We move parts between assembly halls on standing racks, pushed by people with hand trucks. We want a heavy-load autonomous mobile robot, battery-driven, that drives under a rack and lifts it on its deck. We will run and repair the robots ourselves.

1. Carry 500 kg, spread over the deck or resting only on its two ends.
2. Fit our racks: their underside is 460 mm above the floor, and their legs leave 900 mm clear. Lift the legs at least 25 mm off the floor, in 6 s or less, and hold them there without power.
3. Be at most 1,800 mm long, and turn on the spot in a 2 m aisle.
4. Travel forwards and straight sideways, at 1 m/s or more forwards with a full load.
5. Keep every wheel gripping where one of them meets a 10 mm dip. The floors are dry concrete, indoors.
6. Work an 8-hour shift on one charge of a 48 V battery, moving half of the time. Recharge without a person, and also by cable.
7. Find its way without floor tracks, stop for people on all sides, and comply with ISO 3691-4. An emergency stop must be in reach from each side.
8. A dead robot must be pushable out of the way by two people.
9. Our fitters must be able to change a wheel without taking off bodywork, and the battery without touching the lift. Electronics must be reachable without dismantling the frame.
10. We expect 150 robots a year, at a middle price: repairs matter more to us than the last saving in purchase.
11. The maker is a sheet-metal and welding shop with small lathes and mills. It can't machine a whole frame, and the number pays for no press tools or casting patterns; a mould is possible only for a part used by the thousand.

The designer's answer:

## What a loaded rack asks

I take 300 kg for the empty robot, so 800 kg loaded and 200 kg, or 1,960 N, on each wheel. Adding up the assemblies may bring the empty mass nearer 340 kg; it must be weighed.

- Rolling, at an assumed 3 %: 0.03 × 800 × 9.81 = 235 N.
- Braking at 1.5 m/s²: 800 × 1.5 = 1,200 N.
- Lifting 500 kg and about 70 kg of deck: 5.6 kN.
- A rack on the deck's ends: 2.45 kN at each end.

## Going sideways in a narrow aisle

| Layout | Result |
|---|---|
| Two driven wheels and castors | Simple, but can't move straight sideways |
| Four steered, driven wheels | Eight motors, and a halt to turn the wheels |
| Four mecanum wheels | Four motors and no steering; rollers wear |

I choose mecanum wheels, 203 mm across, on a 914 mm wheelbase and 520 mm track. With its scanner guards the body sweeps a circle of about 1,770 mm.

Each wheel has a 400 W servo and a 25:1 planetary reducer that reaches into the wheel. At 92 % efficiency, 1.27 × 25 × 0.92 = 29 N m rated, and 87 N m peak. Four wheels push with 4 × 29 / 0.1015 = 1,140 N continuously and 3,430 N at peak, which covers rolling and braking. At 3,000 rpm the wheel turns at 120 rpm, or 1.28 m/s. The reducer's bearings are rated for 6,000 N radially, against 1,960 N on a level floor. The rollers add an axial push of up to 87 / 0.1015 = 860 N, which the supplier must confirm.

## Eight rollers, one always bearing

Each roller covers 46.6° of the wheel, against a pitch of 45°, so the next one bears before the last lets go. Its 12 mm hardened axle sees 1,960 N × 9 mm = 17.6 N m if the load stands at one end. At the tapped section (159 mm³) that is 111 MPa.

One screw draws the axle against the outer side plate. The inner end slides in its plate, so tolerances neither pinch the axle nor bend a plate. The tread is only 4.8 mm thick at its lips and is squeezed hard at each hand-over. Rollers are wearing parts, each held by two screws and two hollow dowels; their life is still open.

## Four wheels on an uneven floor

A rigid frame lifts a wheel over a dip and loses its steering. A rocking axle follows the floor, but rests the body on three points: halfway along, support reaches 130 mm to each side instead of 260.

So each wheel hangs on a swing arm with two springs. The arm is 137 mm from pivot to wheel and 280 mm to the springs, so 2 × 19.7 × (280/137)² = 165 N/mm at the wheel. The payload sinks the body 4,905 / (4 × 165) = 7.4 mm.

A 10 mm dip under one wheel spreads over the four wheels as 2.5 mm each, within the 3 mm of droop. The springs suit 280 kg above the wheels; every 10 kg less uses 0.15 mm of that droop.

## One motor lifts four corners

| Lift | Result |
|---|---|
| Scissor, 600 mm arms folded to 80 mm | 5.6 kN / tan 7.7° = 41 kN to start it |
| Four jacks, each with a motor | Four brakes, and a tilted deck if one fails |
| Four worm jacks on linked shafts | One motor; shafts keep the deck level; self-locking |

I choose the third. A 750 W servo gives 2.39 N m, and a 3:1 bevel gearbox makes it 7.2 N m. Worms of 5:1 turn the nuts of Tr20 × 4 screws. At 22 % overall efficiency the lift is good for 2π × 7.2 × 5 × 0.22 / 0.004 = 12 kN. Speed is 3,000 / 3 / 5 × 4 = 800 mm/min, so 60 mm takes 4.5 s. Four 25 mm guide posts take the side loads.

## A deck held in its middle, loaded at its ends

The deck is 1,280 × 700 mm, but its carrier reaches only 295 mm along from the centre. Light slotted profiles make the deck's frame. A 30 × 30 × 3 steel tube inside each edge carries the ends: 1,226 N × 357 mm = 438 N m, or about 190 MPa, against 235 MPa yield. A margin of 1.24 is too thin under a raised rack: these two tubes must be S355, which gives 355 / 190 = 1.87 and leaves the sag as it is. I estimate 5 mm of sag at the ends, still to be tested.

## Frame and skin without press tools

Two 60 × 40 × 3 rails carry everything. With the load at the jacks, each bends by 0.4 kN m, about 55 MPa at its nut holes. Floors hang below on lugs and posts. Tabs and jigs place the welded parts, and only the pivot holes are reamed after welding, so the frame never goes on a machine.

| Pieces | Material | Process, and what it asks |
|---|---|---|
| Rails, tubes, posts | S235 | Sawn hollow section, drilled in jigs |
| Lugs, floors, lift plate, carrier | S235 | Laser-cut flat plate |
| Swing arms | S355 | Laser; reducer seat bored |
| Wheel plates, hubs | 6061-T6 | Turned; pockets milled in the plates |
| Rollers, 4,800 a year | C45, TPU | Turned cores; the number pays for a mould |
| Deck frame | 6063-T6, its two steel tubes S235, to become S355 | Stock profile, sawn |
| Deck plate, mat | S235, NBR | Laser |
| Covers, skirts, bumpers | DC01 | Laser and bent: flat faces, straight folds |
| Electrical trays, cable bridge | Galvanised DX51D | Laser and bent, no paint |
| Scanner guards | PA12 | Printed, two per robot |

Motors, reducers, jacks, gearboxes, battery and electronics are bought, except two kinds of circuit board.

## Power, sight and cables

The 48 V, 50 Ah battery holds 2.4 kWh, or 300 W over 8 hours. Rolling at 1 m/s for half the time takes about 150 W at 80 % efficiency, and I allow 120 W for electronics, lamps and brakes. Two copper bars underneath meet a floor dock; a side pocket holds a charging socket.

Two safety scanners at opposite corners see all round. Emergency stops sit at the other two corners and on the control panel. Drives and controllers stand on two trays above the wheels. Motor cables drop through edged slots and hang free, so that the arms can move; the deck sensor's cable hangs in a loop that pays out the lift's stroke.

## Building and repairing it

Weld and paint the frame, then hang the four finished wheel modules from below. Fit floor electrics and battery, and lower the lift onto the frame as one unit. Trays, skirts, top plate and covers follow, then scanners, bumpers and deck.

- **Wheel:** with the robot on blocks, remove the cap and six M8 screws. The wheel slides 76.5 mm off its reducer, has 78 mm, and drops out.
- **Battery:** take off one side panel and the skirt below it, undo two screws, and slide the pack out.
- **Electronics:** hoist the deck by eye bolts and open a lid over each tray.

## Check against the brief

| Need | Verdict |
|---|---|
| 1. 500 kg | Rails, and deck tubes once in S355, hold by calculation; carrier, lift plate and the sag of the deck's ends to be tested |
| 2. Rack | Fit met: deck top 442 mm, width 816 mm. Lift height to be tested: 502 − 7.4 − 460 = 34.6 mm, less about 5 mm of end sag and the flex of carrier, lift plate and treads; beyond 4.6 mm of flex the stroke must grow. Time and holding met: 4.5 s; held by self-locking jacks (lead angle 4.0°, friction angle 5.7° at 0.1) and the motor's brake |
| 3. Length, turning | Met: 1,616 mm; 1,770 mm circle |
| 4. Sideways, speed | Met: 1.28 m/s forwards, 1,140 N against 235 N |
| 5. 10 mm dip | To be tested: a light body leaves little droop. Weigh it first: under about 247 kg above the wheels, which 300 kg in all may mean, the droop buffers must be thinner |
| 6. Shift, charging | Charging by cable met; docking to be tested, with a dock that is still to be designed; 8 hours to be tested, about 270 W of 300 W; aged to 80 %, the pack gives 240 W, so it must be larger |
| 7. Navigation, safety | Each side has an emergency stop, but 186 to 300 mm up, where ISO 13850 asks for 600, which is above the deck: the risk assessment must justify that, or radio stops must be added at that height; the deck's rim still lacks its switch strip; navigation, stopping for people and ISO 3691-4 to be tested |
| 8. Pushing | The key opens the wheel brakes from a standby battery; force to be tested |
| 9. Repairs | Battery met, and electronics on the trays; brake release and braking resistor lie under the lift, and must move if a fitter can't reach them; the wheel has only 1.5 mm to spare behind bent covers, to be tested, with thinner lamps if it sticks |
| 10. Price | Open: not costed; bought units must be priced |
| 11. Maker's limits | Met: no machined frame, press tools or castings; one mould, for 4,800 rollers a year |

Weak spots, all still open:

- The bumper rims are rigid and, but for the cut corners, lie inside the outline. They are a last resort; the scanners protect people and are never muted. The risk assessment must bear that out, or the rims need soft edges that stand proud.
- The gap under the lowered deck, 12.5 to 15.5 mm at its edge, is open. Only the scanners' field guards it. Since it can crush fingers, the deck sinks only while 1.4 m all round, less the rack's legs, is clear: 1,158 mm of reach and 0.15 s at 1.6 m/s make 1,398 mm. That stop has to be tested and timed, since the 0.15 s is a guess; the field must grow by what any excess adds, and by the scanners' measuring error. No rack can be set down where a wall or another rack stands in that field; the buyer must be asked whether the halls leave that room. Nor do the scanners see a person behind a leg, so a flat switch strip like the bumpers' must run under the deck's rim and stop it at a touch.
- The rollers work near their load limit. Tread pressure and wear must be worked out, and the rollers made larger if they fail.
- The weld between swing arm and pivot sleeve needs a fatigue sum and test, since the load wanders along each roller; its 5 mm fillets may have to grow.

The model below still has deck tubes of S235, and no switch strip under the deck's rim. I won't release it for building until both are put right and the open points above are settled.

design.py (build123d, millimetres) builds the pieces and their assembly, and ends with product, the parts list, where each made piece names the folder of its shop programs. Its other words: bodies: what moves as one, the first standing still; joins: how the copies of a body hold; joints: a tree, each at 0 in the pose drawn; stops: copies that meet at the end of a range; couples: gears, screws, belts and cables; rolls: how it runs on the floor; springs: their two ends; cables: drawn only; order: each copy with the way it comes from, and how far; show: about six seconds of the product at work; along: threaded on before the wire is fixed; carries: the load of its use; yearly: how many are made in a year; spec: the ratings, loads, sizes and flows of such a product; drives: what moves each axis; tools: tool points with their payload. Part 1 of 5:

FILE: design.py
"""AMR a 500 kg carrier on four mecanum wheels, with a lifting deck."""

import math
import re

from build123d import *


# ---------------------------------------------------------------- skin
HALF_L, HALF_W, CORNER = 800, 400, 90
WALL_LOW, WALL_HIGH, TOP = 136, 358, 385
TOP_X, TOP_Y, TOP_CORNER = 700, 350, 40
COVER_T, SEAM = 1.5, 0.5  # the corners of the covers stay hairline seams, not welded and dressed
COVER_FROM, END_FLANGE_X = 225, 648
FLANGE_Y, RETURN = TOP_Y - TOP_CORNER, 25
ARCH_RETURN = 8  # the bottom flange over a wheel, which slides 76.5 mm off its reducer and has 78 behind flange and lamp
PANEL_Y = HALF_W + 2.5
PANEL_X, PANEL_WAIST, PANEL_TOP_X = 297, 273, 262
PANEL_STEPS = (182, 206, 298, 324)
CAP_OUT, CAP_UP, CAP_WING, CAP_WING_R = 4.5, 2.5, 77, 6
CAP_EDGE = [(143, 207), (176, 235)]  # y, z of the step in its lower edge
CAP_BROW = [(726, 163), (742, 187)]  # x, y of the step in its upper edge
CAP_STUDS = [(y * s, z) for y, z in ((110, 240), (270, 330)) for s in (1, -1)]
HATCH_X, HATCH_Z, HATCH_L, HATCH_H = 495, 288.5, 254, 113
HATCH_SCREWS, HATCH_NOTCH = (235, 96), 10
RATING_AT, RATING_HOLES, RATING_D = (446, 196), (90, 40), 2.5  # for the rivets of a rating plate
LAMP_X, LAMP_Y, LAMP_Z = 581, 206, 190.5
SLOT_H, SLOT_PITCH = 7, 13
SIDE_SLOTS, END_SLOTS = (108, 96, 84, 72), (92, 78, 64, 50)
LAMP_L, LAMP_H, LAMP_STUDS, DIFFUSER_T, LAMP_GAP, BOARD_T = 136, 58, 124, 2, 4, 1.6
STOP_Z, STOP_PLATE, STOP_SCREWS, LEGEND_D = 186, (88, 56), 76, 68
STOP_BRACKET_T, STOP_BRACKET_W, STOP_OPENING, STOP_LEG, STOP_SLOT = 4, 96, (50, 34), (20, 102, 40), 11  # the leg: its straight length, its reach, the width of its tip
BUTTON_HOLE, BARREL_L = 22.3, 14  # IEC 60947-5-1
POCKET_X, POCKET_Z, POCKET_L, POCKET_H, POCKET_DEPTH = 59, 265, 122, 48, 22
POCKET_BEZEL, POCKET_SCREWS, POCKET_FITTINGS = (164, 82), (146, 65), (-33, 27)
WELL_Z, WELL_L, WELL_H, WELL_DEPTHS = 258.5, 286, 151, (12, 42)
WELL_BEZEL, WELL_SCREWS, BEZEL_T = (326, 182), (309, 165), 2
FASCIA, FASCIA_T, FASCIA_SCREWS = (276, 142), 1, (264, 130)
SCREEN_AT, SCREEN, SCREEN_CUT, SCREEN_SCREWS = (-40, -2), (141, 116), (123, 99), (133, 108)
BUTTONS = [(98, 42), (98, -5), (98, -46)]
CAMERA_Z, CAMERA_WINDOW, CAMERA_SCREWS = 300, (90, 24), 110
ANTENNA_ALONG, ANTENNA_Z = 12, 300
ANTENNA_WINDOW, ANTENNA_WINDOW_AT = (42, 36), (4, 308)
SCANNER, SCANNER_H, SCANNER_Z, SCANNER_CONE = 54, 60, 124, (27, 22, 37)
GUARD_W, GUARD_OUT, GUARD_Z = 70, 44, (120, 186, 208)
GUARD_SCREW = (15, 142)
GUARD_NOSE_T, CHEEK_T, CHEEK_W, CHEEK_Z, CHEEK_WEB = 5, 4, 65, (134, 182), (-125, -30)  # the steel bracket in each guard
SCANNER_BRACKET_W, SCANNER_SCREWS = 48, [(-16, 170), (16, 170)]
SKIRT_T, SKIRT_X, SKIRT_CORNER, SKIRT_LOW = 2.5, 742.5, 85, 52
ARCH_X, TAB_X, TAB_LOW = (352, 568), 97, 32  # loaded, the tabs clear the floor by 24 mm, and all else by 30
SKIRT_SCREWS_X, SKIRT_SCREWS_Z = (337, 591), (64, 126)
BUMPER_T, BUMPER_TOP, GUSSET_TOP, STRIP_T = 2, 70, 88, 3
BUMPER_RIM = [(661, -321), (683, -393), (724, -393), (800, -309), (800, 309), (724, 393), (704, 393), (642, 321)]
GUSSETS = [(SKIRT_X + 1, 235), (SKIRT_X - SKIRT_CORNER + 3, 320)]  # one on each side of the scanner
EDGE_LEAD, GROMMET_D = (636, 66), 14  # x, z of the hole for its cable
BUMPER_SCREWS = [(x, y) for x in (680, 720) for y in (-190, 190)]

# ---------------------------------------------------------------- wheels
WHEEL_X, WHEEL_Y, WHEEL_R, WHEEL_W = 457, 260, 101.5, 105
WHEEL_PHASE = (25, 0, 25, 0)
ROLLERS, ROLLER_R, ROLLER_L = 8, 22.5, 105  # each covers 46.6 degrees, so the next one bears before it lets go
ROLLER_PITCH_R = WHEEL_R - ROLLER_R
CORE_L, CORE_END_D, CORE_END_L, CORE_D, CORE_BORE = 106.6, 20, 10, 30, 14  # the tread is 7.5 thick, and 4.8 at its lips
ROLLER_GAP, ROLLER_PLAY = 110, 0.4  # between the walls of a roller's two pockets; its axle, and its core with both washers, are so much shorter
AXLE_D, AXLE_L = 12, ROLLER_GAP - ROLLER_PLAY
NEEDLE_D, NEEDLE_L, NEEDLE_SUNK, THRUST_T = 16, 14, 0.3, 1.5  # HK1214-2RS
SHEAR_D, SHEAR_BORE, SHEAR_L, SHEAR_SEAT = 8, 6.4, 8, 5  # hollow dowels carry each roller's load into the side plates
FLOAT_L = 12  # the inner one is a sleeve, screwed to the axle alone, and slides in its plate
PLATE_R, PLATE_IN, PLATE_FLOOR, DISH_R, DISH_DEPTH = 96.5, 30, 48.8, 57, 4
POCKET_FROM, POCKET_FLOOR_W, ROLLER_SCREW_SEAT, NOTCH_D = 70, 12, 62.3, 15.5
POCKET_OFFSET = ROLLER_GAP / math.sqrt(2) - PLATE_FLOOR - POCKET_FLOOR_W / 2
HUB_D, HUB_BORE, HUB_HALF, HUB_WEB, HUB_PILOT, CAP_D = 110, 84, 33, 20, 36, 70
TIE_R, TIE_SEAT, TIE_THREAD, DOWEL_D, DOWEL_ANGLE, WHEEL_BOLT_R = 49, 39, 10, 5, 90, 27
REDUCER_D, REDUCER_BOLT_R, REDUCER_BACK, REDUCER_RATIO = 80, 47, -92, 25
SERVO_400 = dict(frame=60, spigot=50, circle=70, shaft=14, key=5, screw=4, stator=80, brake=35, encoder=25, plug=17)
SERVO_750 = dict(frame=80, spigot=70, circle=90, shaft=19, key=6, screw=5, stator=95, brake=40, encoder=25, plug=23)

# ---------------------------------------------------------------- frame and suspension
TUBE_W, TUBE_H, TUBE_WALL, TUBE_R = 40, 60, 3, 6
RAIL_Y, RAIL_LOW, RAIL_HALF = 295, 222, 738
EYE_T, EYE_H, EYE_LAP, EYE_OUT, EYE_D = 8, 40, 50, 19, 17  # a lifting lug laps each rail's end; its hole takes a 2 t shackle to EN 13889: pin 16, jaw 21
RAIL_TOP, FRAME_Y = RAIL_LOW + TUBE_H, RAIL_Y + TUBE_W / 2
FLOOR_T = 4
FLOOR_TOP = SKIRT_LOW + FLOOR_T
PIVOT_X, SPRING_X = 320, 600
LUG_W, LUG_T, INNER_LUG_Y, LUG_TAB, TAB_PLAY = 60, 12, 140, 52, 0.2
OUTER_LUG_Y = FRAME_Y - LUG_T
PIN_D, PIN_HEAD, BUSH_D, BUSH_L, BUSH_FLANGE, SLEEVE_D, SLEEVE_BORE = 20, (24, 3), 23, 20, 1.5, 40, 20
SLEEVE_SPIGOT, END_FLOAT, CLIP_CLEAR, BUSH_PRESS = 36, 0.4, 2.5, 0.07
SHIM_D, SHIM_T = 28, 1.5  # DIN 988, picked from 0.1 to 3 mm for each side of a welded fork, to centre the shelf on its rods and leave the end float
SLEEVE_L = OUTER_LUG_Y - INNER_LUG_Y - LUG_T - 2 * (BUSH_FLANGE + SHIM_T) - END_FLOAT
PIN_GRIP = FRAME_Y - PIN_HEAD[1] - INNER_LUG_Y + CLIP_CLEAR
ARM_Y, ARM_T, ARM_RING_R, ARM_END_H, ARM_EYE_R = 185, 15, 64, 44, 34
ARM_L, ARM_REACH = WHEEL_X - PIVOT_X, SPRING_X - WHEEL_X
SHELF_L, SHELF_W, SHELF_T, SHELF_LAP, SHELF_SLOT, SPRING_SPREAD = 120, 50, 10, 8, (22, 18), 70
SPRING_Y = [ARM_Y + ARM_T / 2 + s * SPRING_SPREAD / 2 for s in (-1, 1)]
SPRING_D, SPRING_WIRE, SPRING_COILS, SPRING_FREE = 38, 5, 9, 124  # 19.7 N/mm; 165 N/mm at the wheel
SPRING_LOW = WHEEL_R + SHELF_T / 2
SPRING_FITTED = RAIL_LOW - SPRING_LOW
BUMP, DROOP, BUMP_GAP, DROOP_GAP, DROOP_PAD = 12, 3, 26, 6, 12  # a wheel's travel to each buffer; the shelf's gap to each; the lower buffer's height
ROD_SLEEVE_D, ROD_SLEEVE_WALL, BUFFER_BORE = 14, 1.5, 13.5
BUMP_ANGLE, DROOP_ANGLE = (math.degrees(math.asin(travel / ARM_L)) for travel in (BUMP, -DROOP))
BELLY_X, BELLY_Y, BELLY_T = (332, 658), 160, 2
BELLY_SCREWS = [(x, y) for x in (341, 646) for y in (-100, 100)]
END_FLOOR_X, END_FLOOR_Y = 632, 266

# ---------------------------------------------------------------- lift
STROKE, OVERRUN = 60, 3  # the stroke lies between the limit switches, and a hard stop so far beyond each
LIFT_PLATE_T, LIFT_PLATE_X = 8, 340
LIFT_TOP = RAIL_TOP + LIFT_PLATE_T
LINE_Z, LINE_X, LINE_D = LIFT_TOP + 40, 230, 14
WORM_OFFSET, JACK_Y, JACK_LEAD, JACK_RATIO, GEARBOX_RATIO = 22, 210, 4, 5, 3
JACK_X = LINE_X + WORM_OFFSET
JACK_FEET, JACK_HEAD_R = [(x, y) for x in (-56, 42) for y in (-26, 26)], 20
JACK_TUBE_D, JACK_SLIDE, JACK_SCREW_SEAT = 32, 20, (13, 3.5)  # each jack slides so far along the plate into its coupling
MITRE_FEET, GEARBOX_FEET = [(x, y) for x in (-25, 25) for y in (-41, 41)], [(x, y) for x in (-30, 30) for y in (-49, 49)]
GEARBOX_FACE = 60
LINK_L, LINK_D, LINK_END, LINK_MID, CROSS_LINK_MID = 84, 16, 31, 116, 104  # a coupling's hub slides 13 mm back along a link's end, clear of its spider
COUPLING_D, COUPLING_L, COUPLING_PLAY, SET_SCREW_X = 34, 40, 0.02, 13  # the links' ends are a slip fit in the couplings' 14 H7 bores
KEY_W, KEY_L, KEY_SEAT, KEY_AT, KEYWAY_W = 5, 14, 3, 33, 4.97  # DIN 6885, P9
GUIDE_X, GUIDE_Y, GUIDE_D, GUIDE_BUSH_D, GUIDE_BUSH_L = 130, 240, 25, 28, 25
HOUSING_D, HOUSING_L, HOUSING_FLANGE, HOUSING_BOLT_R = 40, 90, (70, 10), 28
POST_LOW, POST_SPIGOT, COLLAR = RAIL_TOP - STROKE - OVERRUN, (16, 7.5), (36, 14)
POST_FLOAT = 1  # the posts float so far in the carrier, and are screwed tight last, where their bushes put them
FLAG_D, FLAG_T, LIMIT_GAP, LIMIT_NOSE = 54, 10, 2, 18
FLAG_LOW = POST_LOW - COLLAR[1] - FLAG_T
LIMIT_Z = (FLAG_LOW, FLAG_LOW + FLAG_T + STROKE)  # the flag's leading edge trips each switch, which stays tripped up to the hard stop
LIFT_PLATE_SCREWS_X = (-320, -70, 70, 320)
PILLAR_AT, PILLAR_D = (320, 262), 16
TOP_T = 2
TOP_LOW = TOP - COVER_T - TOP_T
BRACKET_X, BRACKET_T, BRACKET_FOOT_X = 643, 3, 662
LIMIT_X = GUIDE_X + FLAG_D / 2 + LIMIT_GAP + LIMIT_NOSE - BRACKET_T
LIMIT_SCREWS = [(LIMIT_X + 22, GUIDE_Y + y) for y in (-15, 15)]
TOP_SCREWS = [(622, y) for y in (-215, -125, 125, 215)]
END_SCREWS = [(665, y) for y in (-300, 0, 300)]
COVER_SCREWS_X, COVER_SCREW_Y, PANEL_TAB = (473, 570), 324, 12
LOW_SCREW_X, LOW_PANEL_SCREW_X, LOW_SCREW_IN, LOW_END_SCREW_Y = 610, 243, 15, 120
LID_X, LID, LID_LAP = 476, (270, 584), 20  # a lid over each electrical tray
LID_SCREWS = [(s * (LID[0] - LID_LAP) / 2, y) for s in (-1, 1) for y in (-220, 0, 220)]
RAIL_END_X = (690, 718)  # screws under each end of a rail

# ---------------------------------------------------------------- deck
DECK_X, DECK_Y, DECK_LOW, PROFILE, DECK_T, MAT_T = 640, 350, 399, 30, 5, 8
DECK_TOP = DECK_LOW + PROFILE + DECK_T
PROFILE_CORE, END_CAP_T, INNER_BEAM_X = 6.8, 3, 265
OUTER_BEAM_X, EDGE_BEAM_Y = DECK_X - END_CAP_T - PROFILE / 2, DECK_Y - PROFILE / 2
FIELD_X, FIELD_Y, FIELD_PITCH, FIELD_ROWS, FIELD_D = 420, 90, (62, 47), (4, 4, 5, 5, 5), (30, 28, 25, 22, 20)
DECK_SLOT_X, DECK_SLOT = 300, (36, 10)
MAT_NOTCH, MAT_HOLE = 14, 15  # screw heads come out through these
MAT_GROOVE, MAT_PITCH, MAT_GROOVES = (1.5, 0.3), 25, 27
STIFFENER_Y = DECK_Y - 1.5 * PROFILE
RING_D, DISC_D, DISC_T, DISC_SCREW_X, DISC_SLOT = 245, 215, 3, 94, (45, 10)
RING_BOLT_R, CARRIER_BOLT_R, DECK_SCREW_X, DECK_SCREW_Y = 132, 215, 455, 135
RING_FLANGE, RING_BORE, SENSOR_STUDS = (285, 10), 170, 36
EYE_BOLTS_R = 96.5  # under the disc, four threads for M8 eye bolts to DIN 580 lift the deck off
CARRIER_X, CARRIER_Y, CARRIER_T, CARRIER_HOLE = 295, 262, 8, 330  # it stays 88 mm inside the deck's edge, and clear of the panels' flanges
SPACER_D, SPACER_SPIGOT, SPACER_THREAD, DECK_LEAD_AT = 18, (8.5, 6), 14, (0, 58)
PILOT_Y, PILOT, PILOT_NOSE, PILOT_SHANK, PILOT_HOLE = 80, (10, 24), (4, 10), (8, 7.5), 10.5  # diameter and length of each
CARRIER_LOW = DECK_LOW - CARRIER_T

# ---------------------------------------------------------------- electrics
BATTERY, BATTERY_TRAY_T, BATTERY_PLAY = (430, 320, 130), 2, 1
BATTERY_FLANGE, BATTERY_PLUG, BATTERY_PLUG_Z = (400, 26, 3), (96, 18, 24), 26  # width, reach and height of each
POLE_X, POLE_D, POLE_L = 34, 8, 12  # the plus and minus contacts; the charge and signal contacts between them are left off
BATTERY_SCREWS = [(x, -BATTERY[1] / 2 - 14) for x in (-180, 180)]
BATTERY_PINS, BATTERY_PIN_D, BACK_STOP = [(x, 18) for x in (-140, 140)], 8, (80, 200, 34)  # each stop: from, to, height
TRAY_X, TRAY_L, TRAY_T, TRAY_LIP = 462, 226, 2, 16
TRAY_TOP = RAIL_TOP + TRAY_T
TRAY_SCREWS_X, TRAY_SLOT_X, TRAY_SLOT = (372, 552), 395, (230, 56)
CHARGE_X, CHARGE_BLOCK, CHARGE_BAR, CHARGE_BAR_Y, CHARGE_BOLT_X = 275, (110, 106, 8), (100, 25, 6), 22, 28  # the dock passes between the wheels
CHARGE_RAMP, CHARGE_SCREWS, CHARGE_WINDOW = (14, 3.5), (80, 90), (84, 72)
TERMINAL_D, TERMINAL_FLANGE, TERMINAL_LUG = 12, (16, 3), (14, 1, 16)  # the lug: reach, thickness, height
BRIDGE_X, BRIDGE_Y, BRIDGE_W, BRIDGE_H = 300, 120, 50, 63
BRIDGE_SCREWS = [(s * (BRIDGE_X + 17), BRIDGE_Y) for s in (-1, 1)]
STRAP_AT = (0, -110)
FAN, FAN_SCREWS, FAN_Z, BUZZER_Y = 60, 50, 333, 170
IO_AT, IO_SIZE, IO_SCREWS, IO_STAND = (0, 205), (130, 100), (120, 90), 10
IO_PLUGS = {name: (x, 15 * (k - 2)) for x, names in ((54, ("front lamps", "front fan", "buzzer")), (-54, ("load sensor", "rear fan", "rear lamps", "supply")))
            for k, name in enumerate(names)}
LAMP_PLUGS = [(-44, 0), (44, 0)]
EAR_T = 3
ISOLATOR_SHAFT, SHAFT_GRIP = 6, 8  # the square shaft, and how far it reaches into its handle
POWER_PLUG = {41: (7.62, 18), 76: (10.16, 26)}  # pluggable screw terminals by their rated amperes, for 6 and 16 mm2: pitch of the poles, height
# Bought units: length, width, height, the spacing of their two screws, and their sockets: rows on the front, from above, and one on the top.
# Those listed under power are keyed power headers (amperes, poles). The other 48 V and charging connections are covered screw terminals, and the rest are M12.
UNITS = {
    "Wheel drive": dict(size=(196, 105, 72), screws=212, fins=11, pitch=30, rows=30,
                        front=[("CAN in", "CAN out", "stop in", "speed", "release"), ("motor A", "encoder A", "power", "resistor", "encoder B", "motor B")],
                        power={"power": (76, 2), "resistor": (41, 2), "motor A": (41, 5), "motor B": (41, 5)}),
    "Lift drive": dict(size=(120, 105, 72), screws=136, fins=7, pitch=42, rows=30, front=[("CAN in", "stop in", "speed"), ("encoder", "motor", "power")], power={"power": (76, 2), "motor": (76, 5)}),
    "Computer": dict(size=(120, 105, 56), screws=136, fins=9, pitch=28, front=[("Ethernet", "drives", "interface"), ("power", "battery", "inertial")]),
    "Router": dict(size=(120, 80, 56), screws=136, pitch=28, front=[("antenna", "camera", "scanner 2", "safety"), ("scanner 1", "screen", "computer")]),
    "Safety controller": dict(size=(120, 105, 92), screws=136, pitch=20, rows=22,
                              front=[("stop out 1", "speed 1", "Ethernet", "scanner 1", "scanner 2"), ("stop out 2", "speed 2", "stop out 3", "speed 3", "stop 1", "stop 2"),
                                     ("coil 1", "feedback 1", "coil 2", "feedback 2", "lower limit", "upper limit"), ("power", "key", "start", "stop 3", "edge 1", "edge 2")]),
    "Inertial sensor": dict(size=(40, 40, 22), screws=54, front=[("CAN",)]),
    "Fuse holder": dict(size=(70, 32, 36), screws=84, pitch=44, top=("out", "in")),
    "Control fuse": dict(size=(44, 20, 26), screws=56, pitch=24, top=("out", "in")),
    "Isolator": dict(size=(64, 52, 44), screws=76, pitch=32, front=[("in", "out")]),
    "Contactor": dict(size=(58, 46, 62), screws=72, pitch=18, front=[("mirror", "coil")], top=("out", "tap", "in")),
    "Terminal block": dict(size=(88, 36, 34), screws=98, pitch=14, top=("lift", "rear", "minus", "front", "control minus", "plus")),
    "Converter": dict(size=(88, 80, 40), screws=98, fins=7, pitch=22, top=("computer", "safety", "minus", "plus")),
    "Battery connector": dict(size=(124, 36, 50), screws=138, pitch=20, top=("plus", "charger", "bus", "dock plus", "dock minus", "minus")),
    "Braking resistor": dict(size=(100, 46, 26), screws=114, fins=9, top=("power",)),
    "Brake release": dict(size=(100, 70, 66), screws=114, pitch=22, top=("safety", "rear", "front", "key")),
    "Buzzer": dict(size=(40, 40, 24), screws=54, top=("power",)),
}
FLOOR_UNITS = ("Fuse holder", "Control fuse", "Contactor", "Terminal block", "Converter", "Battery connector", "Braking resistor", "Brake release")
SOCKET_D, SOCKET_L, SOCKET_ROW = 12, 8, 24

PITCH = {3: 0.5, 4: 0.7, 5: 0.8, 6: 1, 8: 1.25, 10: 1.5}
CLEAR = {3: 3.4, 4: 4.5, 5: 5.5, 6: 6.6, 8: 9, 10: 11}
WIDE = {4: 5.5, 5: 6.6, 6: 7.5}  # holes that take up the stray of welded and bent pieces
CLINCH = {3: (4.2, 6.3, 1.5), 4: (5.4, 7.9, 2), 5: (6.4, 8.7, 2), 6: (8.7, 11, 4)}  # hole, body, height
RIVET_NUT = {5: (7, 11, 6), 6: (9, 12, 7)}  # hole, length as set, length of thread
NUT = {3: (5.5, 2.4, 4), 4: (7, 3.2, 5), 6: (10, 5.2, 7), 10: (16, 8.4, 11.4)}  # across flats, height, height with a nylon ring
CORNERS = {"front right": (1, -1), "front left": (1, 1), "rear left": (-1, 1), "rear right": (-1, -1)}
QUARTERS = list(CORNERS.values())
UP, DOWN = (0, 0, 1), (0, 0, -1)
BASE, HANG = (Align.CENTER, Align.CENTER, Align.MIN), (Align.CENTER, Align.CENTER, Align.MAX)


# ================================================================ modelling aids
def at(point, z=UP, x=None):
    """A place at a point, with its z along a direction."""
    return Location(Plane(point, x_dir=x, z_dir=z))


def flat(points, z=0, way=UP):
    return [at((x, y, z), way) for x, y in points]


def grid(dx, dy, x=0, y=0):
    return [(x + i * dx / 2, y + j * dy / 2) for i, j in QUARTERS]


def circle(r, count, start=0):
    return [(r * math.cos(a), r * math.sin(a)) for a in (math.radians(start + 360 * k / count) for k in range(count))]


def within(frames, places):
    return [frame * place for frame in frames for place in places]


def spots(places):
    return [(p.position.X, p.position.Y) for p in places]


def holes(places, d, depth):
    """Holes from each place along its -z."""
    with Locations(*places):
        Cylinder(d / 2, depth, align=HANG, mode=Mode.SUBTRACT)


def tapped(places, d, depth):
    """Blind threads, drilled three pitches deeper."""
    holes(places, d, depth)
    holes(places, round(d - PITCH[d] + 0.01, 1), depth + 3 * PITCH[d])


def countersunk(places, d, depth):
    """Seats for ISO 10642 screws."""
    with Locations(*places):
        CounterSinkHole(CLEAR[d] / 2, 1.12 * d, depth, 90)


def section(points):
    """Half the section of a turned piece, from (radius, z)."""
    return Face(Wire.make_polygon([(r, 0, z) for r, z in points]))


def sleeve(inner, outer, low, high, edge=0.5):
    """The section of a ring with broken edges."""
    a, b = inner / 2, outer / 2
    inside = [(a + edge, high), (a, high - edge), (a, low + edge), (a + edge, low)] if inner else [(0, high), (0, low)]
    return [(b - edge, low), (b, low + edge), (b, high - edge), (b - edge, high), *inside]


def window(place, length, height, radius, depth=4):
    """A rounded opening through the sheet at a place."""
    extrude(rounded(length, height, radius).moved(place), depth, both=True, mode=Mode.SUBTRACT)


def rounded(length, height, radius):
    with BuildSketch(mode=Mode.PRIVATE) as s:
        if radius < height / 2:
            RectangleRounded(length, height, radius)
        else:
            SlotOverall(length, height)
    return s.sketch.face()


def normal_of(face):
    return sum((a.cross(b) for a, b in zip(face, face[1:] + face[:1])), Vector()).normalized()


def shared(edge, other):
    """Whether two edges lie on one line and overlap."""
    (a, b), way = edge, (edge[1] - edge[0]).normalized()
    low, high = sorted((p - a).dot(way) for p in other)
    return all((p - a).cross(way).length < 0.01 for p in other) and min(high, (b - a).length) - max(low, 0) > 1


def bent(t, inward, faces, beside=(), seam=SEAM):
    """Sheet metal from the faces of one of its sides. The metal lies toward `inward` of the first face; each further
    face is a flange, bent about its first edge at an inside radius of t. Other edges that meet, also those of the
    faces `beside` it, are set back to a seam."""
    faces = [[Vector(p) for p in face] for face in faces]
    rim = lambda face: list(zip(face, face[1:] + face[:1]))
    if normal_of(faces[0]).dot(Vector(inward)) > 0:
        faces[0].reverse()
    back, folds, solids = {}, [], []
    for k in range(1, len(faces)):
        a, b = faces[k][:2]
        j, i, (p, q) = next((j, i, e) for j in range(k) for i, e in enumerate(rim(faces[j])) if shared(e, (a, b)))
        if (b - a).dot(q - p) > 0:
            faces[k] = [b, a, *faces[k][:1:-1]]
        n, m, way = normal_of(faces[j]), normal_of(faces[k]), (q - p).normalized()
        angle = math.atan2(n.cross(m).dot(way), n.dot(m))
        back[j, i] = back[k, 0] = (2 * t if angle > 0 else t) * math.tan(abs(angle) / 2)
        folds.append((j, i, k, n, way, angle))
    others, sides = faces + [[Vector(p) for p in face] for face in beside], {}
    for k, face in enumerate(faces):
        n, lines = normal_of(face), []
        for i, edge in enumerate(rim(face)):
            way = (edge[1] - edge[0]).normalized()
            for other in others:
                if (k, i) not in back and other is not face and any(shared(edge, e) for e in rim(other)):
                    reach = sum(other, Vector()) / len(other) - edge[0]
                    turn = math.atan2(-reach.dot(n), -reach.dot(n.cross(way)))
                    back[k, i] = t * math.tan(max(turn, 0) / 2) + seam / 2
            lines.append((edge[0] + n.cross(way) * back.get((k, i), 0), way))
        corners = [p + u * ((q - p).cross(v).dot(n) / u.cross(v).dot(n)) for (p, u), (q, v) in zip(lines[-1:] + lines, lines)]
        sides.update({(k, i): edge for i, edge in enumerate(rim(corners))})
        solids.append(Solid.extrude(Face(Wire.make_polygon(corners)), -n * t))
    for j, i, k, n, way, angle in folds:
        (p, q), (b, a) = sides[j, i], sides[k, 0]
        low, high = max(0, (a - p).dot(way)), min((q - p).length, (b - p).dot(way))
        p, q = p + way * low, p + way * high
        strip = Face(Wire.make_polygon([p, q, q - n * t, p - n * t]))
        solids.append(Solid.revolve(strip, abs(math.degrees(angle)), Axis(p - n * (2 * t if angle > 0 else -t), way * math.copysign(1, angle))))
    return solids[0].fuse(*solids[1:], tol=1e-4).clean()


def flanges(path, y0, y1):
    """The faces of a bent section: its path in x and z, from y0 to y1."""
    return [[(a[0], y0, a[1]), (a[0], y1, a[1]), (b[0], y1, b[1]), (b[0], y0, b[1])] for a, b in zip(path, path[1:])]


def quarter(faces, sx, sy):
    return [[(sx * x, sy * y, z) for x, y, z in face] for face in faces]


def both_sides(points):
    """An outline in x and y, closed by its mirror image in y."""
    return points + [(x, -y) for x, y in reversed(points)]


# ================================================================ places
HALF_TURN = [Location(), Rot(0, 0, 180)]
MODULES = [at((sx * WHEEL_X, sy * WHEEL_Y, WHEEL_R), (0, sy, 0), (sx, 0, 0)) for sx, sy in QUARTERS]
HANDS = [sx * sy for sx, sy in QUARTERS]
WHEELS = [module * Rot(0, 0, phase) for module, phase in zip(MODULES, WHEEL_PHASE)]
FLIP = Rot(180, 0, 0)
TIES = [spot for k, spot in enumerate(circle(TIE_R, ROLLERS)) if 360 * k / ROLLERS % 180 != DOWEL_ANGLE]  # between the pockets; the dowels take the other two places
WHEEL_MOTORS = [module * Pos(0, 0, REDUCER_BACK) * Rot(0, 0, 90 + 90 * hand) for module, hand in zip(MODULES, HANDS)]


def roller_places(hand):
    return [Rot(0, 0, 360 * k / ROLLERS) * at((ROLLER_PITCH_R, 0, 0), (0, hand, 1), (1, 0, 0)) for k in range(ROLLERS)]


def ends(distance):
    """Two places on an axis that face away from each other."""
    return [Pos(0, 0, distance), FLIP * Pos(0, 0, distance)]


def corner_place(sx, sy, z):
    """On the outer face of a cut corner, z outward and y up."""
    return at((sx * (HALF_L - CORNER / 2), sy * (HALF_W - CORNER / 2), z), (sx, sy, 0), (-sy, sx, 0))


def side_place(x, sy, z, y=HALF_W):
    return at((x, sy * y, z), (0, sy, 0), (-sy, 0, 0))


def end_place(sx, y, z, x=HALF_L):
    return at((sx * x, y, z), (sx, 0, 0), (0, sx, 0))


def servo_screws(size, z=0):
    return flat(circle(size["circle"] / 2, 4, 45), z, DOWN)


def unit_screws(name):
    return flat([(s * UNITS[name]["screws"] / 2, 0) for s in (-1, 1)], EAR_T)


def unit_sockets(name):
    """The mouths of a unit's sockets, by name."""
    unit = UNITS[name]
    length, width, height = unit["size"]
    spaced = lambda row: [(label, (k - (len(row) - 1) / 2) * unit.get("pitch", 0)) for k, label in enumerate(row)]
    front = {label: at((x, -width / 2 - SOCKET_L, height - 14 - k * unit.get("rows", SOCKET_ROW)), (0, -1, 0), (1, 0, 0))
             for k, row in enumerate(unit.get("front", ())) for label, x in spaced(row)}
    return front | {label: at((x, 0, height + SOCKET_L)) for label, x in spaced(unit.get("top", ()))}


SOCKETS = {name: unit_sockets(name) for name in UNITS} | {
    "Contact block": [at((14 + SOCKET_L, 0, -21), (1, 0, 0))],
    "Touchscreen": [at((0, -38, -30 - SOCKET_L), DOWN)],
    "Scanner": {label: at((-14, y, SCANNER_Z + SCANNER_H + SOCKET_L)) for label, y in (("safety", 12), ("Ethernet", -12))},
    "Depth camera": [at((0, 0, -26 - SOCKET_L), DOWN)],
    "Load sensor": [at((0, 22 + SOCKET_L, -12), (0, 1, 0))],
    "Fan": [at((FAN / 2 + SOCKET_L, 0, 12), (1, 0, 0))],
    "Limit switch": [at((0, 0, 28))],
    "Charging socket": [at((0, 0, -14), DOWN)],
    "Antenna base": [at((0, 0, -10), DOWN)],
    "Terminal lug": [at((TERMINAL_LUG[0], 0, TERMINAL_LUG[2]))],
    "Safety edge": [at((BUMPER_RIM[-1][0] - 1, BUMPER_RIM[-1][1] + 1, EDGE_LEAD[1]), Vector(BUMPER_RIM[-1]) - Vector(BUMPER_RIM[-2]))],
    "Lamp board": flat(LAMP_PLUGS, 0, DOWN),
    "Interface board": dict(zip(IO_PLUGS, flat(IO_PLUGS.values(), BOARD_T))),
}
ROLLER_AT = [wheel * place for wheel, hand in zip(WHEELS, HANDS) for place in roller_places(hand)]
FLOAT_SEAT = ROLLER_GAP / 2 - ROLLER_PLAY - SHEAR_SEAT
PIVOTS = [module * Pos(-ARM_L, 0, -WHEEL_Y) for module in MODULES]  # z counts from the robot's centre line
SLEEVE_MID = (INNER_LUG_Y + LUG_T + OUTER_LUG_Y) / 2
SLEEVE_SHOULDER = ARM_Y + ARM_T - SLEEVE_MID
RODS = [(sx * SPRING_X, sy * y) for sx, sy in QUARTERS for y in SPRING_Y]
DROOP_TOP = WHEEL_R - SHELF_T / 2 - DROOP_GAP
JACKS = [at((sx * JACK_X, sy * JACK_Y, LINE_Z), UP, (sx, 0, 0)) for sx, sy in QUARTERS]
MITRES = [at((sx * LINE_X, 0, LINE_Z), UP, (-sx, 0, 0)) for sx in (1, -1)]
GEARBOX = at((0, 0, LINE_Z), UP, (0, -1, 0))
LIFT_MOTOR = at((0, -GEARBOX_FACE, LINE_Z), (0, 1, 0), DOWN)
LINKS = [at((sx * LINE_X, sy * CROSS_LINK_MID, LINE_Z), UP, (0, sy, 0)) for sx, sy in QUARTERS] + [at((sx * LINK_MID, 0, LINE_Z), UP, (sx, 0, 0)) for sx in (1, -1)]
COUPLINGS = within(LINKS, [Pos(s * (LINK_L / 2 + 2), 0, 0) for s in (-1, 1)])
SET_SCREWS = flat([(s * SET_SCREW_X, 0) for s in (-1, 1)], COUPLING_D / 2)  # one in each hub, onto its key
GUIDES = grid(2 * GUIDE_X, 2 * GUIDE_Y)
PILLARS = grid(2 * PILLAR_AT[0], 2 * PILLAR_AT[1])
SIDE_LAMPS = [side_place(sx * LAMP_X, sy, LAMP_Z) for sx, sy in QUARTERS]
END_LAMPS = [end_place(sx, y, LAMP_Z) for sx in (1, -1) for y in (-LAMP_Y, LAMP_Y)]
LAMPS = SIDE_LAMPS + END_LAMPS
LAMP_PINS = [(-LAMP_STUDS / 2, 0), (LAMP_STUDS / 2, 0)]
LAMP_BACK = -COVER_T - DIFFUSER_T - LAMP_GAP - BOARD_T
STOPS = [corner_place(1, -1, STOP_Z), corner_place(-1, 1, STOP_Z)]
STOP_PINS = [(-STOP_SCREWS / 2, 0), (STOP_SCREWS / 2, 0)]
SCANNERS, STOP_CORNERS = ([at((s * (HALF_L - CORNER / 2), s * side * (HALF_W - CORNER / 2), 0), UP, (s, s * side, 0)) for s in (1, -1)] for side in (1, -1))
STOP_RAIL_SCREWS = [(x, -RAIL_Y) for x in RAIL_END_X]
HATCH = side_place(HATCH_X, -1, HATCH_Z)
POCKET = side_place(POCKET_X, -1, POCKET_Z, PANEL_Y)
WELL = side_place(0, 1, WELL_Z, PANEL_Y)
WELL_BACK = at((0, 0, -sum(WELL_DEPTHS) / 2), (0, WELL_DEPTHS[1] - WELL_DEPTHS[0], WELL_H), (1, 0, 0))
CONSOLE = WELL * WELL_BACK
ISOLATOR, CHARGE_SOCKET = (POCKET * Pos(x, 0, -POCKET_DEPTH) for x in POCKET_FITTINGS)
CAMERA = end_place(1, 0, CAMERA_Z)
CAMERA_PINS = [(-CAMERA_SCREWS / 2, 0), (CAMERA_SCREWS / 2, 0)]
ANTENNA = Pos(CAP_OUT, 0, 0) * corner_place(1, -1, ANTENNA_Z) * Pos(ANTENNA_ALONG, 0, 0)
DECK_NUTS = (
    [at((x, s * EDGE_BEAM_Y, DECK_TOP), UP, (1, 0, 0)) for s in (-1, 1) for x in (-DECK_SCREW_X, 0, DECK_SCREW_X)]
    + [at((x, s * DECK_SCREW_Y, DECK_TOP), UP, (0, 1, 0)) for x in (-OUTER_BEAM_X, -INNER_BEAM_X, INNER_BEAM_X, OUTER_BEAM_X) for s in (-1, 1)]
    + [at((s * DECK_SCREW_X, 0, DECK_TOP), UP, (1, 0, 0)) for s in (-1, 1)]
)
BEAMS_X = (-OUTER_BEAM_X, -INNER_BEAM_X, INNER_BEAM_X, OUTER_BEAM_X)
BEAM_Z, CORE_HALF = DECK_LOW + PROFILE / 2, 6
FIELD = [(sx * (FIELD_X - row * FIELD_PITCH[0] / 2 + k * FIELD_PITCH[0]), sy * (FIELD_Y + row * FIELD_PITCH[1]), FIELD_D[k + (count == 4 and k > 0)])
         for sx, sy in QUARTERS for row, count in enumerate(FIELD_ROWS) for k in range(count)]
PANEL_SCREW = (FIELD_X - 2 * FIELD_PITCH[0], FIELD_Y + 4 * FIELD_PITCH[1])  # under a hole of the deck, so that the panels come off with the deck down
SENSOR_PINS = [(-SENSOR_STUDS / 2, 0), (SENSOR_STUDS / 2, 0)]
CHARGE_BOLTS = [(x, y) for y in (-CHARGE_BAR_Y, CHARGE_BAR_Y) for x in (-CHARGE_BOLT_X, CHARGE_BOLT_X)]
CHARGE_LOW = SKIRT_LOW - CHARGE_BLOCK[2]
TERMINALS, PLAIN_BOLTS = ([(CHARGE_X + x, y) for x, y in CHARGE_BOLTS if sign * x * y > 0] for sign in (1, -1))
TERMINAL_Z = SKIRT_LOW + TERMINAL_FLANGE[1]
BATTERY_LOW = FLOOR_TOP + BATTERY_TRAY_T
CONNECTOR_Y = BATTERY[1] / 2 + 4 + UNITS["Battery connector"]["size"][1] / 2
LIDS = within(HALF_TURN, [Pos(LID_X, 0, TOP_LOW + TOP_T)])
SIDE_LEDGE = [(s * LOW_PANEL_SCREW_X, HALF_W - LOW_SCREW_IN) for s in (-1, 1)]
END_LEDGE = [(x, s * y) for x, y in ((LOW_SCREW_X, HALF_W - LOW_SCREW_IN), (HALF_L - LOW_SCREW_IN, LOW_END_SCREW_Y)) for s in (-1, 1)]
FAN_AT = end_place(1, 0, FAN_Z, BRACKET_X)
FAN_PINS = [(-FAN_SCREWS / 2, -FAN_SCREWS / 2), (FAN_SCREWS / 2, FAN_SCREWS / 2)]
BUZZER = end_place(1, BUZZER_Y, FAN_Z, BRACKET_X)
TRAY_SEATS = [at((TRAY_X + 44, 0, TRAY_TOP), UP, (0, -1, 0)), at((TRAY_X + 44, -195, TRAY_TOP), UP, (0, -1, 0)), at((TRAY_X + 44, 195, TRAY_TOP), UP, (0, -1, 0))]

AT = {
    # frame
    "Rail": within(HALF_TURN, [Pos(0, RAIL_Y, RAIL_LOW + TUBE_H / 2)]),
    "Cross tube": within(HALF_TURN, [Pos(PIVOT_X, 0, RAIL_LOW + TUBE_H / 2) * Rot(0, 0, 90)]),
    "Spring tube": within(HALF_TURN, [Pos(SPRING_X, 0, RAIL_LOW + TUBE_H / 2) * Rot(0, 0, 90)]),
    "Post": [at((sx * SPRING_X, sy * RAIL_Y, FLOOR_TOP), UP, (sy, 0, 0)) for sx, sy in QUARTERS],
    "Inner lug": [side_place(sx * PIVOT_X, sy, WHEEL_R, INNER_LUG_Y) for sx, sy in QUARTERS],
    "Outer lug": [side_place(sx * PIVOT_X, sy, WHEEL_R, OUTER_LUG_Y) for sx, sy in QUARTERS],
    "Lifting lug": [at((sx * (RAIL_HALF + EYE_OUT), sy * (RAIL_Y - TUBE_W / 2), RAIL_LOW + TUBE_H / 2), (0, -sy, 0), (sx, 0, 0)) for sx, sy in QUARTERS],
    "Guard bracket": SCANNERS,
    "Guard cheek": within(SCANNERS, [Pos(0, s * (CHEEK_W - CHEEK_T) / 2, 0) for s in (-1, 1)]),
    "Centre floor": [Pos(0, 0, SKIRT_LOW)],
    "Battery nut": flat(BATTERY_SCREWS, SKIRT_LOW, DOWN),
    "End floor": within(HALF_TURN, [Pos(0, 0, SKIRT_LOW)]),
    "Battery tray": [Pos(0, 0, FLOOR_TOP)],
    "Belly plate": within(HALF_TURN, [Pos(0, 0, SKIRT_LOW - BELLY_T)]),
    "Belly screw": within(HALF_TURN, flat(BELLY_SCREWS, SKIRT_LOW - BELLY_T, DOWN)),
    # suspension
    "Swing arm": within(MODULES, [Pos(0, 0, ARM_Y - WHEEL_Y)]),
    "Pivot sleeve": within(PIVOTS, [Pos(0, 0, SLEEVE_MID)]),
    "Spring shelf": [at((sx * SPRING_X, sy * (ARM_Y + ARM_T / 2), WHEEL_R - SHELF_T / 2), UP, (sx, 0, 0)) for sx, sy in QUARTERS],
    "Pivot bush": within(within(PIVOTS, [Pos(0, 0, SLEEVE_MID)]), ends(SLEEVE_L / 2)),
    "Pivot shim": within(PIVOTS, [Pos(0, 0, INNER_LUG_Y + LUG_T), Pos(0, 0, OUTER_LUG_Y - SHIM_T)]),
    "Pivot pin": within(PIVOTS, [Pos(0, 0, FRAME_Y - PIN_HEAD[1])]),
    "Circlip": within(PIVOTS, [Pos(0, 0, FRAME_Y - PIN_HEAD[1] - PIN_GRIP - 1.3)]),
    "Suspension spring": flat(RODS, SPRING_LOW),
    "Guide rod": flat(RODS, RAIL_TOP),
    "Rod sleeve": flat(RODS, DROOP_TOP - DROOP_PAD),
    "Bump buffer": flat(RODS, SPRING_LOW + BUMP_GAP),
    "Droop buffer": flat(RODS, DROOP_TOP - DROOP_PAD),
    "Rod washer": flat(RODS, DROOP_TOP - DROOP_PAD, DOWN),
    "Rod locknut": flat(RODS, DROOP_TOP - DROOP_PAD - 2.5, DOWN),
    # wheel drives
    "Wheel reducer": MODULES,
    "Reducer bearing": within(MODULES, [Pos(0, 0, -32), Pos(0, 0, -4)]),
    "Reducer carrier": WHEELS,
    "Reducer sun shaft": within(WHEEL_MOTORS, [Pos(0, 0, -REDUCER_BACK)]),
    "Reducer screw": within(MODULES, flat(circle(REDUCER_BOLT_R, 6), ARM_Y - WHEEL_Y, DOWN)),
    "Wheel motor": WHEEL_MOTORS,
    "Wheel rotor": WHEEL_MOTORS,
    "Wheel brake": WHEEL_MOTORS,
    "Wheel encoder": WHEEL_MOTORS,
    "Wheel motor screw": within(WHEEL_MOTORS, servo_screws(SERVO_400, -8)),
    "Hub": WHEELS,
    "Left outer plate": WHEELS[1::2],
    "Right outer plate": WHEELS[::2],
    "Left inner plate": within(WHEELS[1::2], [FLIP]),
    "Right inner plate": within(WHEELS[::2], [FLIP]),
    "Hub dowel": within(WHEELS, within([Location(), FLIP], flat(circle(TIE_R, 1, DOWEL_ANGLE), HUB_HALF - 6))),
    "Tie bolt": within(WHEELS, flat(TIES, -TIE_SEAT, DOWN)),
    "Wheel bolt": within(WHEELS, flat(circle(WHEEL_BOLT_R, 6), HUB_HALF)),
    "Hub cap": within(WHEELS, [Pos(0, 0, WHEEL_W / 2 - DISH_DEPTH)]),
    "Roller tread": ROLLER_AT,
    "Roller core": ROLLER_AT,
    "Roller axle": within(ROLLER_AT, [Pos(0, 0, ROLLER_PLAY / 2)]),
    "Needle bearing": within(ROLLER_AT, ends(CORE_L / 2 - NEEDLE_SUNK - NEEDLE_L)),
    "Thrust washer": within(ROLLER_AT, ends(ROLLER_GAP / 2 - THRUST_T)),
    "Roller dowel": within(ROLLER_AT, [Pos(0, 0, ROLLER_GAP / 2 - SHEAR_SEAT + 0.5)]),
    "Roller screw": within(ROLLER_AT, [Pos(0, 0, ROLLER_SCREW_SEAT - 0.03)]),
    "Roller sleeve": within(ROLLER_AT, [FLIP * Pos(0, 0, FLOAT_SEAT)]),
    "Sleeve screw": within(ROLLER_AT, [FLIP * Pos(0, 0, FLOAT_SEAT + FLOAT_L)]),
    # lift
    "Lift plate": [Pos(0, 0, RAIL_TOP)],
    "Lift plate screw": flat([(x, s * RAIL_Y) for x in LIFT_PLATE_SCREWS_X for s in (-1, 1)], LIFT_TOP),
    "Screw jack": JACKS,
    "Jack worm": JACKS,
    "Jack spindle": JACKS,
    "Mitre gearbox": MITRES,
    "Mitre output": MITRES[:1],
    "Reverse mitre output": MITRES[1:],
    "Mitre input": MITRES,
    "Lift gearbox": [GEARBOX],
    "Gearbox output": [GEARBOX],
    "Gearbox input": [GEARBOX],
    "Foot screw": within(JACKS, flat(JACK_FEET, -30)) + within(MITRES, flat(MITRE_FEET, -30)) + within([GEARBOX], flat(GEARBOX_FEET, -30)),
    "Lift motor": [LIFT_MOTOR],
    "Lift rotor": [LIFT_MOTOR],
    "Lift brake": [LIFT_MOTOR],
    "Lift encoder": [LIFT_MOTOR],
    "Lift motor screw": within([LIFT_MOTOR], servo_screws(SERVO_750, -8)),
    "Link shaft": LINKS,
    "Key": within(LINKS, [Pos(s * KEY_AT, 0, LINE_D / 2 - KEY_SEAT) for s in (-1, 1)]),
    "Coupling": COUPLINGS,
    "Set screw": within(COUPLINGS, SET_SCREWS),
    "Guide housing": flat(GUIDES, RAIL_TOP),
    "Guide bush": within(flat(GUIDES, RAIL_TOP), [Location(), Pos(0, 0, HOUSING_L - GUIDE_BUSH_L)]),
    "Housing screw": within(flat(GUIDES), flat(circle(HOUSING_BOLT_R, 4, 45), LIFT_TOP + HOUSING_FLANGE[1])),
    "Guide post": flat(GUIDES, POST_LOW),
    "Stop collar": flat(GUIDES, POST_LOW - COLLAR[1]),
    "Collar screw": flat([spot for spot in GUIDES if spot != (GUIDE_X, GUIDE_Y)], POST_LOW - COLLAR[1], DOWN),
    "Limit flag": [Pos(GUIDE_X, GUIDE_Y, FLAG_LOW)],
    "Flag screw": flat([(GUIDE_X, GUIDE_Y)], FLAG_LOW, DOWN),
    "Post washer": flat(GUIDES, DECK_LOW),
    "Post screw": flat(GUIDES, DECK_LOW + 4),
    "Limit bracket": [Pos(LIMIT_X, GUIDE_Y, RAIL_TOP)],
    "Limit bracket screw": flat(LIMIT_SCREWS, RAIL_TOP - BRACKET_T, DOWN),
    "Limit switch": [at((LIMIT_X + BRACKET_T, GUIDE_Y, z), (1, 0, 0)) for z in LIMIT_Z],
    # deck
    "Carrier": [Pos(0, 0, CARRIER_LOW)],
    "Jack head screw": within(JACKS, flat(circle(JACK_HEAD_R, 4, 45), DECK_LOW - JACK_SCREW_SEAT[1] - LINE_Z)),
    "Deck spacer": flat(circle(CARRIER_BOLT_R, 8), DECK_LOW),
    "Deck pilot": within(HALF_TURN, [Pos(INNER_BEAM_X, PILOT_Y, DECK_LOW)]),
    "Carrier screw": flat(circle(CARRIER_BOLT_R, 8), DECK_TOP),

    "Edge beam": within(HALF_TURN, [Pos(0, -EDGE_BEAM_Y, BEAM_Z)]),
    "Deck stiffener": within(HALF_TURN, [Pos(0, -STIFFENER_Y, BEAM_Z)]),
    "Cross beam": [at((s * OUTER_BEAM_X, 0, BEAM_Z), UP, (0, s, 0)) for s in (-1, 1)],
    "Inner beam": [at((s * INNER_BEAM_X, 0, BEAM_Z), UP, (0, -s, 0)) for s in (-1, 1)],
    "Centre beam": [Pos(s * (INNER_BEAM_X + OUTER_BEAM_X) / 2, 0, BEAM_Z) for s in (-1, 1)],
    "Beam screw": [at((x, 0, BEAM_Z), (s, 0, 0)) * Pos(0, 0, CORE_HALF) for x, s in zip(BEAMS_X, (-1, 1, -1, 1))] + [side_place(x, s, BEAM_Z, EDGE_BEAM_Y + CORE_HALF) for s in (-1, 1) for x in (-OUTER_BEAM_X, OUTER_BEAM_X)],
    "Stiffener screw": [side_place(x, s, BEAM_Z, EDGE_BEAM_Y + CORE_HALF) for s in (-1, 1) for x in (-INNER_BEAM_X, INNER_BEAM_X)],
    "Beam cap": [end_place(sx, sy * EDGE_BEAM_Y, BEAM_Z, DECK_X - END_CAP_T) for sx, sy in QUARTERS],
    "Slot nut": within(DECK_NUTS, [Pos(0, 0, -DECK_T)]),
    "Deck plate": [Pos(0, 0, DECK_TOP - DECK_T)],
    "Deck screw": DECK_NUTS + flat(circle(RING_BOLT_R, 8), DECK_TOP),
    "Deck mat": [Pos(0, 0, DECK_TOP)],
    "Deck ring": [Pos(0, 0, DECK_TOP)],
    "Deck disc": [Pos(0, 0, DECK_TOP - DISC_T)],
    "Disc screw": flat(circle(DISC_SCREW_X, 2), DECK_TOP),
    "Load sensor": [Pos(0, 0, DECK_TOP - DISC_T)],
    "Sensor stud": flat(SENSOR_PINS, DECK_TOP, DOWN),
    "Sensor nut": flat(SENSOR_PINS, DECK_TOP - DISC_T - EAR_T, DOWN),
    # electrics
    "Battery": [Pos(0, 0, BATTERY_LOW)],
    "Battery screw": flat(BATTERY_SCREWS, BATTERY_LOW + BATTERY_FLANGE[2]),
    "Charge block": [Pos(CHARGE_X, 0, CHARGE_LOW)],
    "Charge bar": [Pos(CHARGE_X, s * CHARGE_BAR_Y, CHARGE_LOW) * FLIP for s in (-1, 1)],
    "Charge bolt": flat(PLAIN_BOLTS, CHARGE_LOW - CHARGE_BAR[2], DOWN),
    "Terminal bolt": flat(TERMINALS, CHARGE_LOW - CHARGE_BAR[2], DOWN),
    "Terminal sleeve": flat(PLAIN_BOLTS + TERMINALS, CHARGE_LOW),
    "Terminal lug": [at((x, y, TERMINAL_Z), UP, (CHARGE_X - x, 0, 0)) for x, y in TERMINALS],
    "Charge nut": flat(PLAIN_BOLTS, TERMINAL_Z) + flat(TERMINALS, TERMINAL_Z + TERMINAL_LUG[1]),
    "Charge block screw": flat(grid(*CHARGE_SCREWS, CHARGE_X), CHARGE_LOW, DOWN),
    "Earthing strap": [Pos(*STRAP_AT, SKIRT_LOW)],
    "Strap screw": flat([STRAP_AT], SKIRT_LOW - 2, DOWN),
    "Electrical tray": within(HALF_TURN, [Pos(0, 0, RAIL_TOP)]),
    "Tray screw": within(HALF_TURN, flat([(x, s * RAIL_Y) for x in TRAY_SCREWS_X for s in (-1, 1)], TRAY_TOP)),
    "Slot edging": within(HALF_TURN, [Pos(TRAY_SLOT_X, 0, RAIL_TOP) * Rot(0, 0, 90)]),
    "Wheel drive": within(HALF_TURN, TRAY_SEATS[:1]),
    "Computer": TRAY_SEATS[1:2],
    "Router": TRAY_SEATS[2:],
    "Safety controller": within(HALF_TURN[1:], TRAY_SEATS[1:2]),
    "Lift drive": within(HALF_TURN[1:], TRAY_SEATS[2:]),
    "Inertial sensor": [at((0, 95, LIFT_TOP), UP, (0, 1, 0))],
    "Fuse holder": [at((-195, 225, FLOOR_TOP), UP, (0, 1, 0))],
    "Control fuse": [at((-250, 225, FLOOR_TOP), UP, (0, 1, 0))],
    "Isolator": [side_place(ISOLATOR.position.X, -1, POCKET_Z, FRAME_Y)],
    "Contactor": [at((x, 225, FLOOR_TOP), UP, (0, s, 0)) for x, s in ((-140, 1), (100, -1))],
    "Terminal block": [at((165, 219, FLOOR_TOP), UP, (0, 1, 0))],
    "Converter": [at((240, 219, FLOOR_TOP), UP, (0, 1, 0))],
    "Battery connector": [Pos(0, CONNECTOR_Y, FLOOR_TOP)],
    "Braking resistor": [at((-290, -66, FLOOR_TOP), UP, (0, 1, 0))],
    "Brake release": [at((-280, 66, FLOOR_TOP), UP, (0, 1, 0))],
    "Buzzer": [BUZZER],
    "Fan": within(HALF_TURN, [FAN_AT]),
    "Fan screw": within(HALF_TURN, within([FAN_AT], flat(FAN_PINS, 25))),
    "Interface board": [Pos(*IO_AT, LIFT_TOP + IO_STAND)],
    "Board pillar": flat(grid(*IO_SCREWS, *IO_AT), LIFT_TOP),
    "Board screw": flat(grid(*IO_SCREWS, *IO_AT), LIFT_TOP + IO_STAND + BOARD_T),
    "Cable bridge": [Pos(0, BRIDGE_Y, LIFT_TOP)],
    "Bridge screw": flat(BRIDGE_SCREWS, LIFT_TOP + BRACKET_T),
    "Scanner": SCANNERS,
    "Scanner window": SCANNERS,
    "Scanner bracket": SCANNERS,
    "Scanner screw": within(SCANNERS, [at((-SCANNER / 2 - BRACKET_T, y, z), (-1, 0, 0)) for y, z in SCANNER_SCREWS]),
    "Scanner bracket screw": within(HALF_TURN, flat([(x, RAIL_Y) for x in RAIL_END_X], RAIL_LOW - CHEEK_T - BRACKET_T, DOWN)),
    "Scanner guard": SCANNERS,
    "Guard screw": within(SCANNERS, [side_place(GUARD_SCREW[0], s, GUARD_SCREW[1], GUARD_W / 2) for s in (-1, 1)]),
    "Depth camera": [HALF_TURN[1] * CAMERA * Pos(0, 0, -COVER_T)],
    "Camera screw": within([HALF_TURN[1] * CAMERA], flat(CAMERA_PINS)),
    "Antenna base": [HALF_TURN[1] * ANTENNA],
    "Antenna dome": [HALF_TURN[1] * ANTENNA],
    # covers
    "Pillar": flat(PILLARS, LIFT_TOP),
    "Pillar foot screw": flat(PILLARS, RAIL_TOP, DOWN),
    "Top bracket": HALF_TURN,
    "Top bracket screw": within(HALF_TURN, flat([(BRACKET_FOOT_X, s * RAIL_Y) for s in (-1, 1)], RAIL_TOP + BRACKET_T)),
    "Top plate": [Pos(0, 0, TOP_LOW)],
    "Top grommet": [Pos(*DECK_LEAD_AT, TOP_LOW)],
    "Bracket nut": within(HALF_TURN, flat(TOP_SCREWS, TOP_LOW - BRACKET_T, DOWN)),
    "Top screw": within(HALF_TURN, flat(TOP_SCREWS, TOP_LOW + TOP_T)) + flat(PILLARS, TOP_LOW + TOP_T),
    "Service lid": LIDS,
    "Lid screw": within(LIDS, flat(LID_SCREWS, COVER_T)),
    "Side skirt": HALF_TURN,
    "End skirt": HALF_TURN,
    "Stop skirt": HALF_TURN,
    "Scanner skirt": HALF_TURN,
    "Skirt screw": [side_place(sx * x, sy, z, FRAME_Y + SKIRT_T) for sx, sy in QUARTERS for x in SKIRT_SCREWS_X for z in SKIRT_SCREWS_Z],
    "Post nut": [side_place(sx * SKIRT_SCREWS_X[1], sy, z, FRAME_Y) for sx, sy in QUARTERS for z in SKIRT_SCREWS_Z],
    "Skirt nut": within(HALF_TURN, flat(SIDE_LEDGE, WALL_LOW + SKIRT_T) + flat(END_LEDGE, WALL_LOW + COVER_T + SKIRT_T)),
    "Skirt grommet": within(HALF_TURN, [side_place(EDGE_LEAD[0], 1, EDGE_LEAD[1], FRAME_Y)]),
    "Hatch cover": [Location()],
    "Stop cover": HALF_TURN[1:],
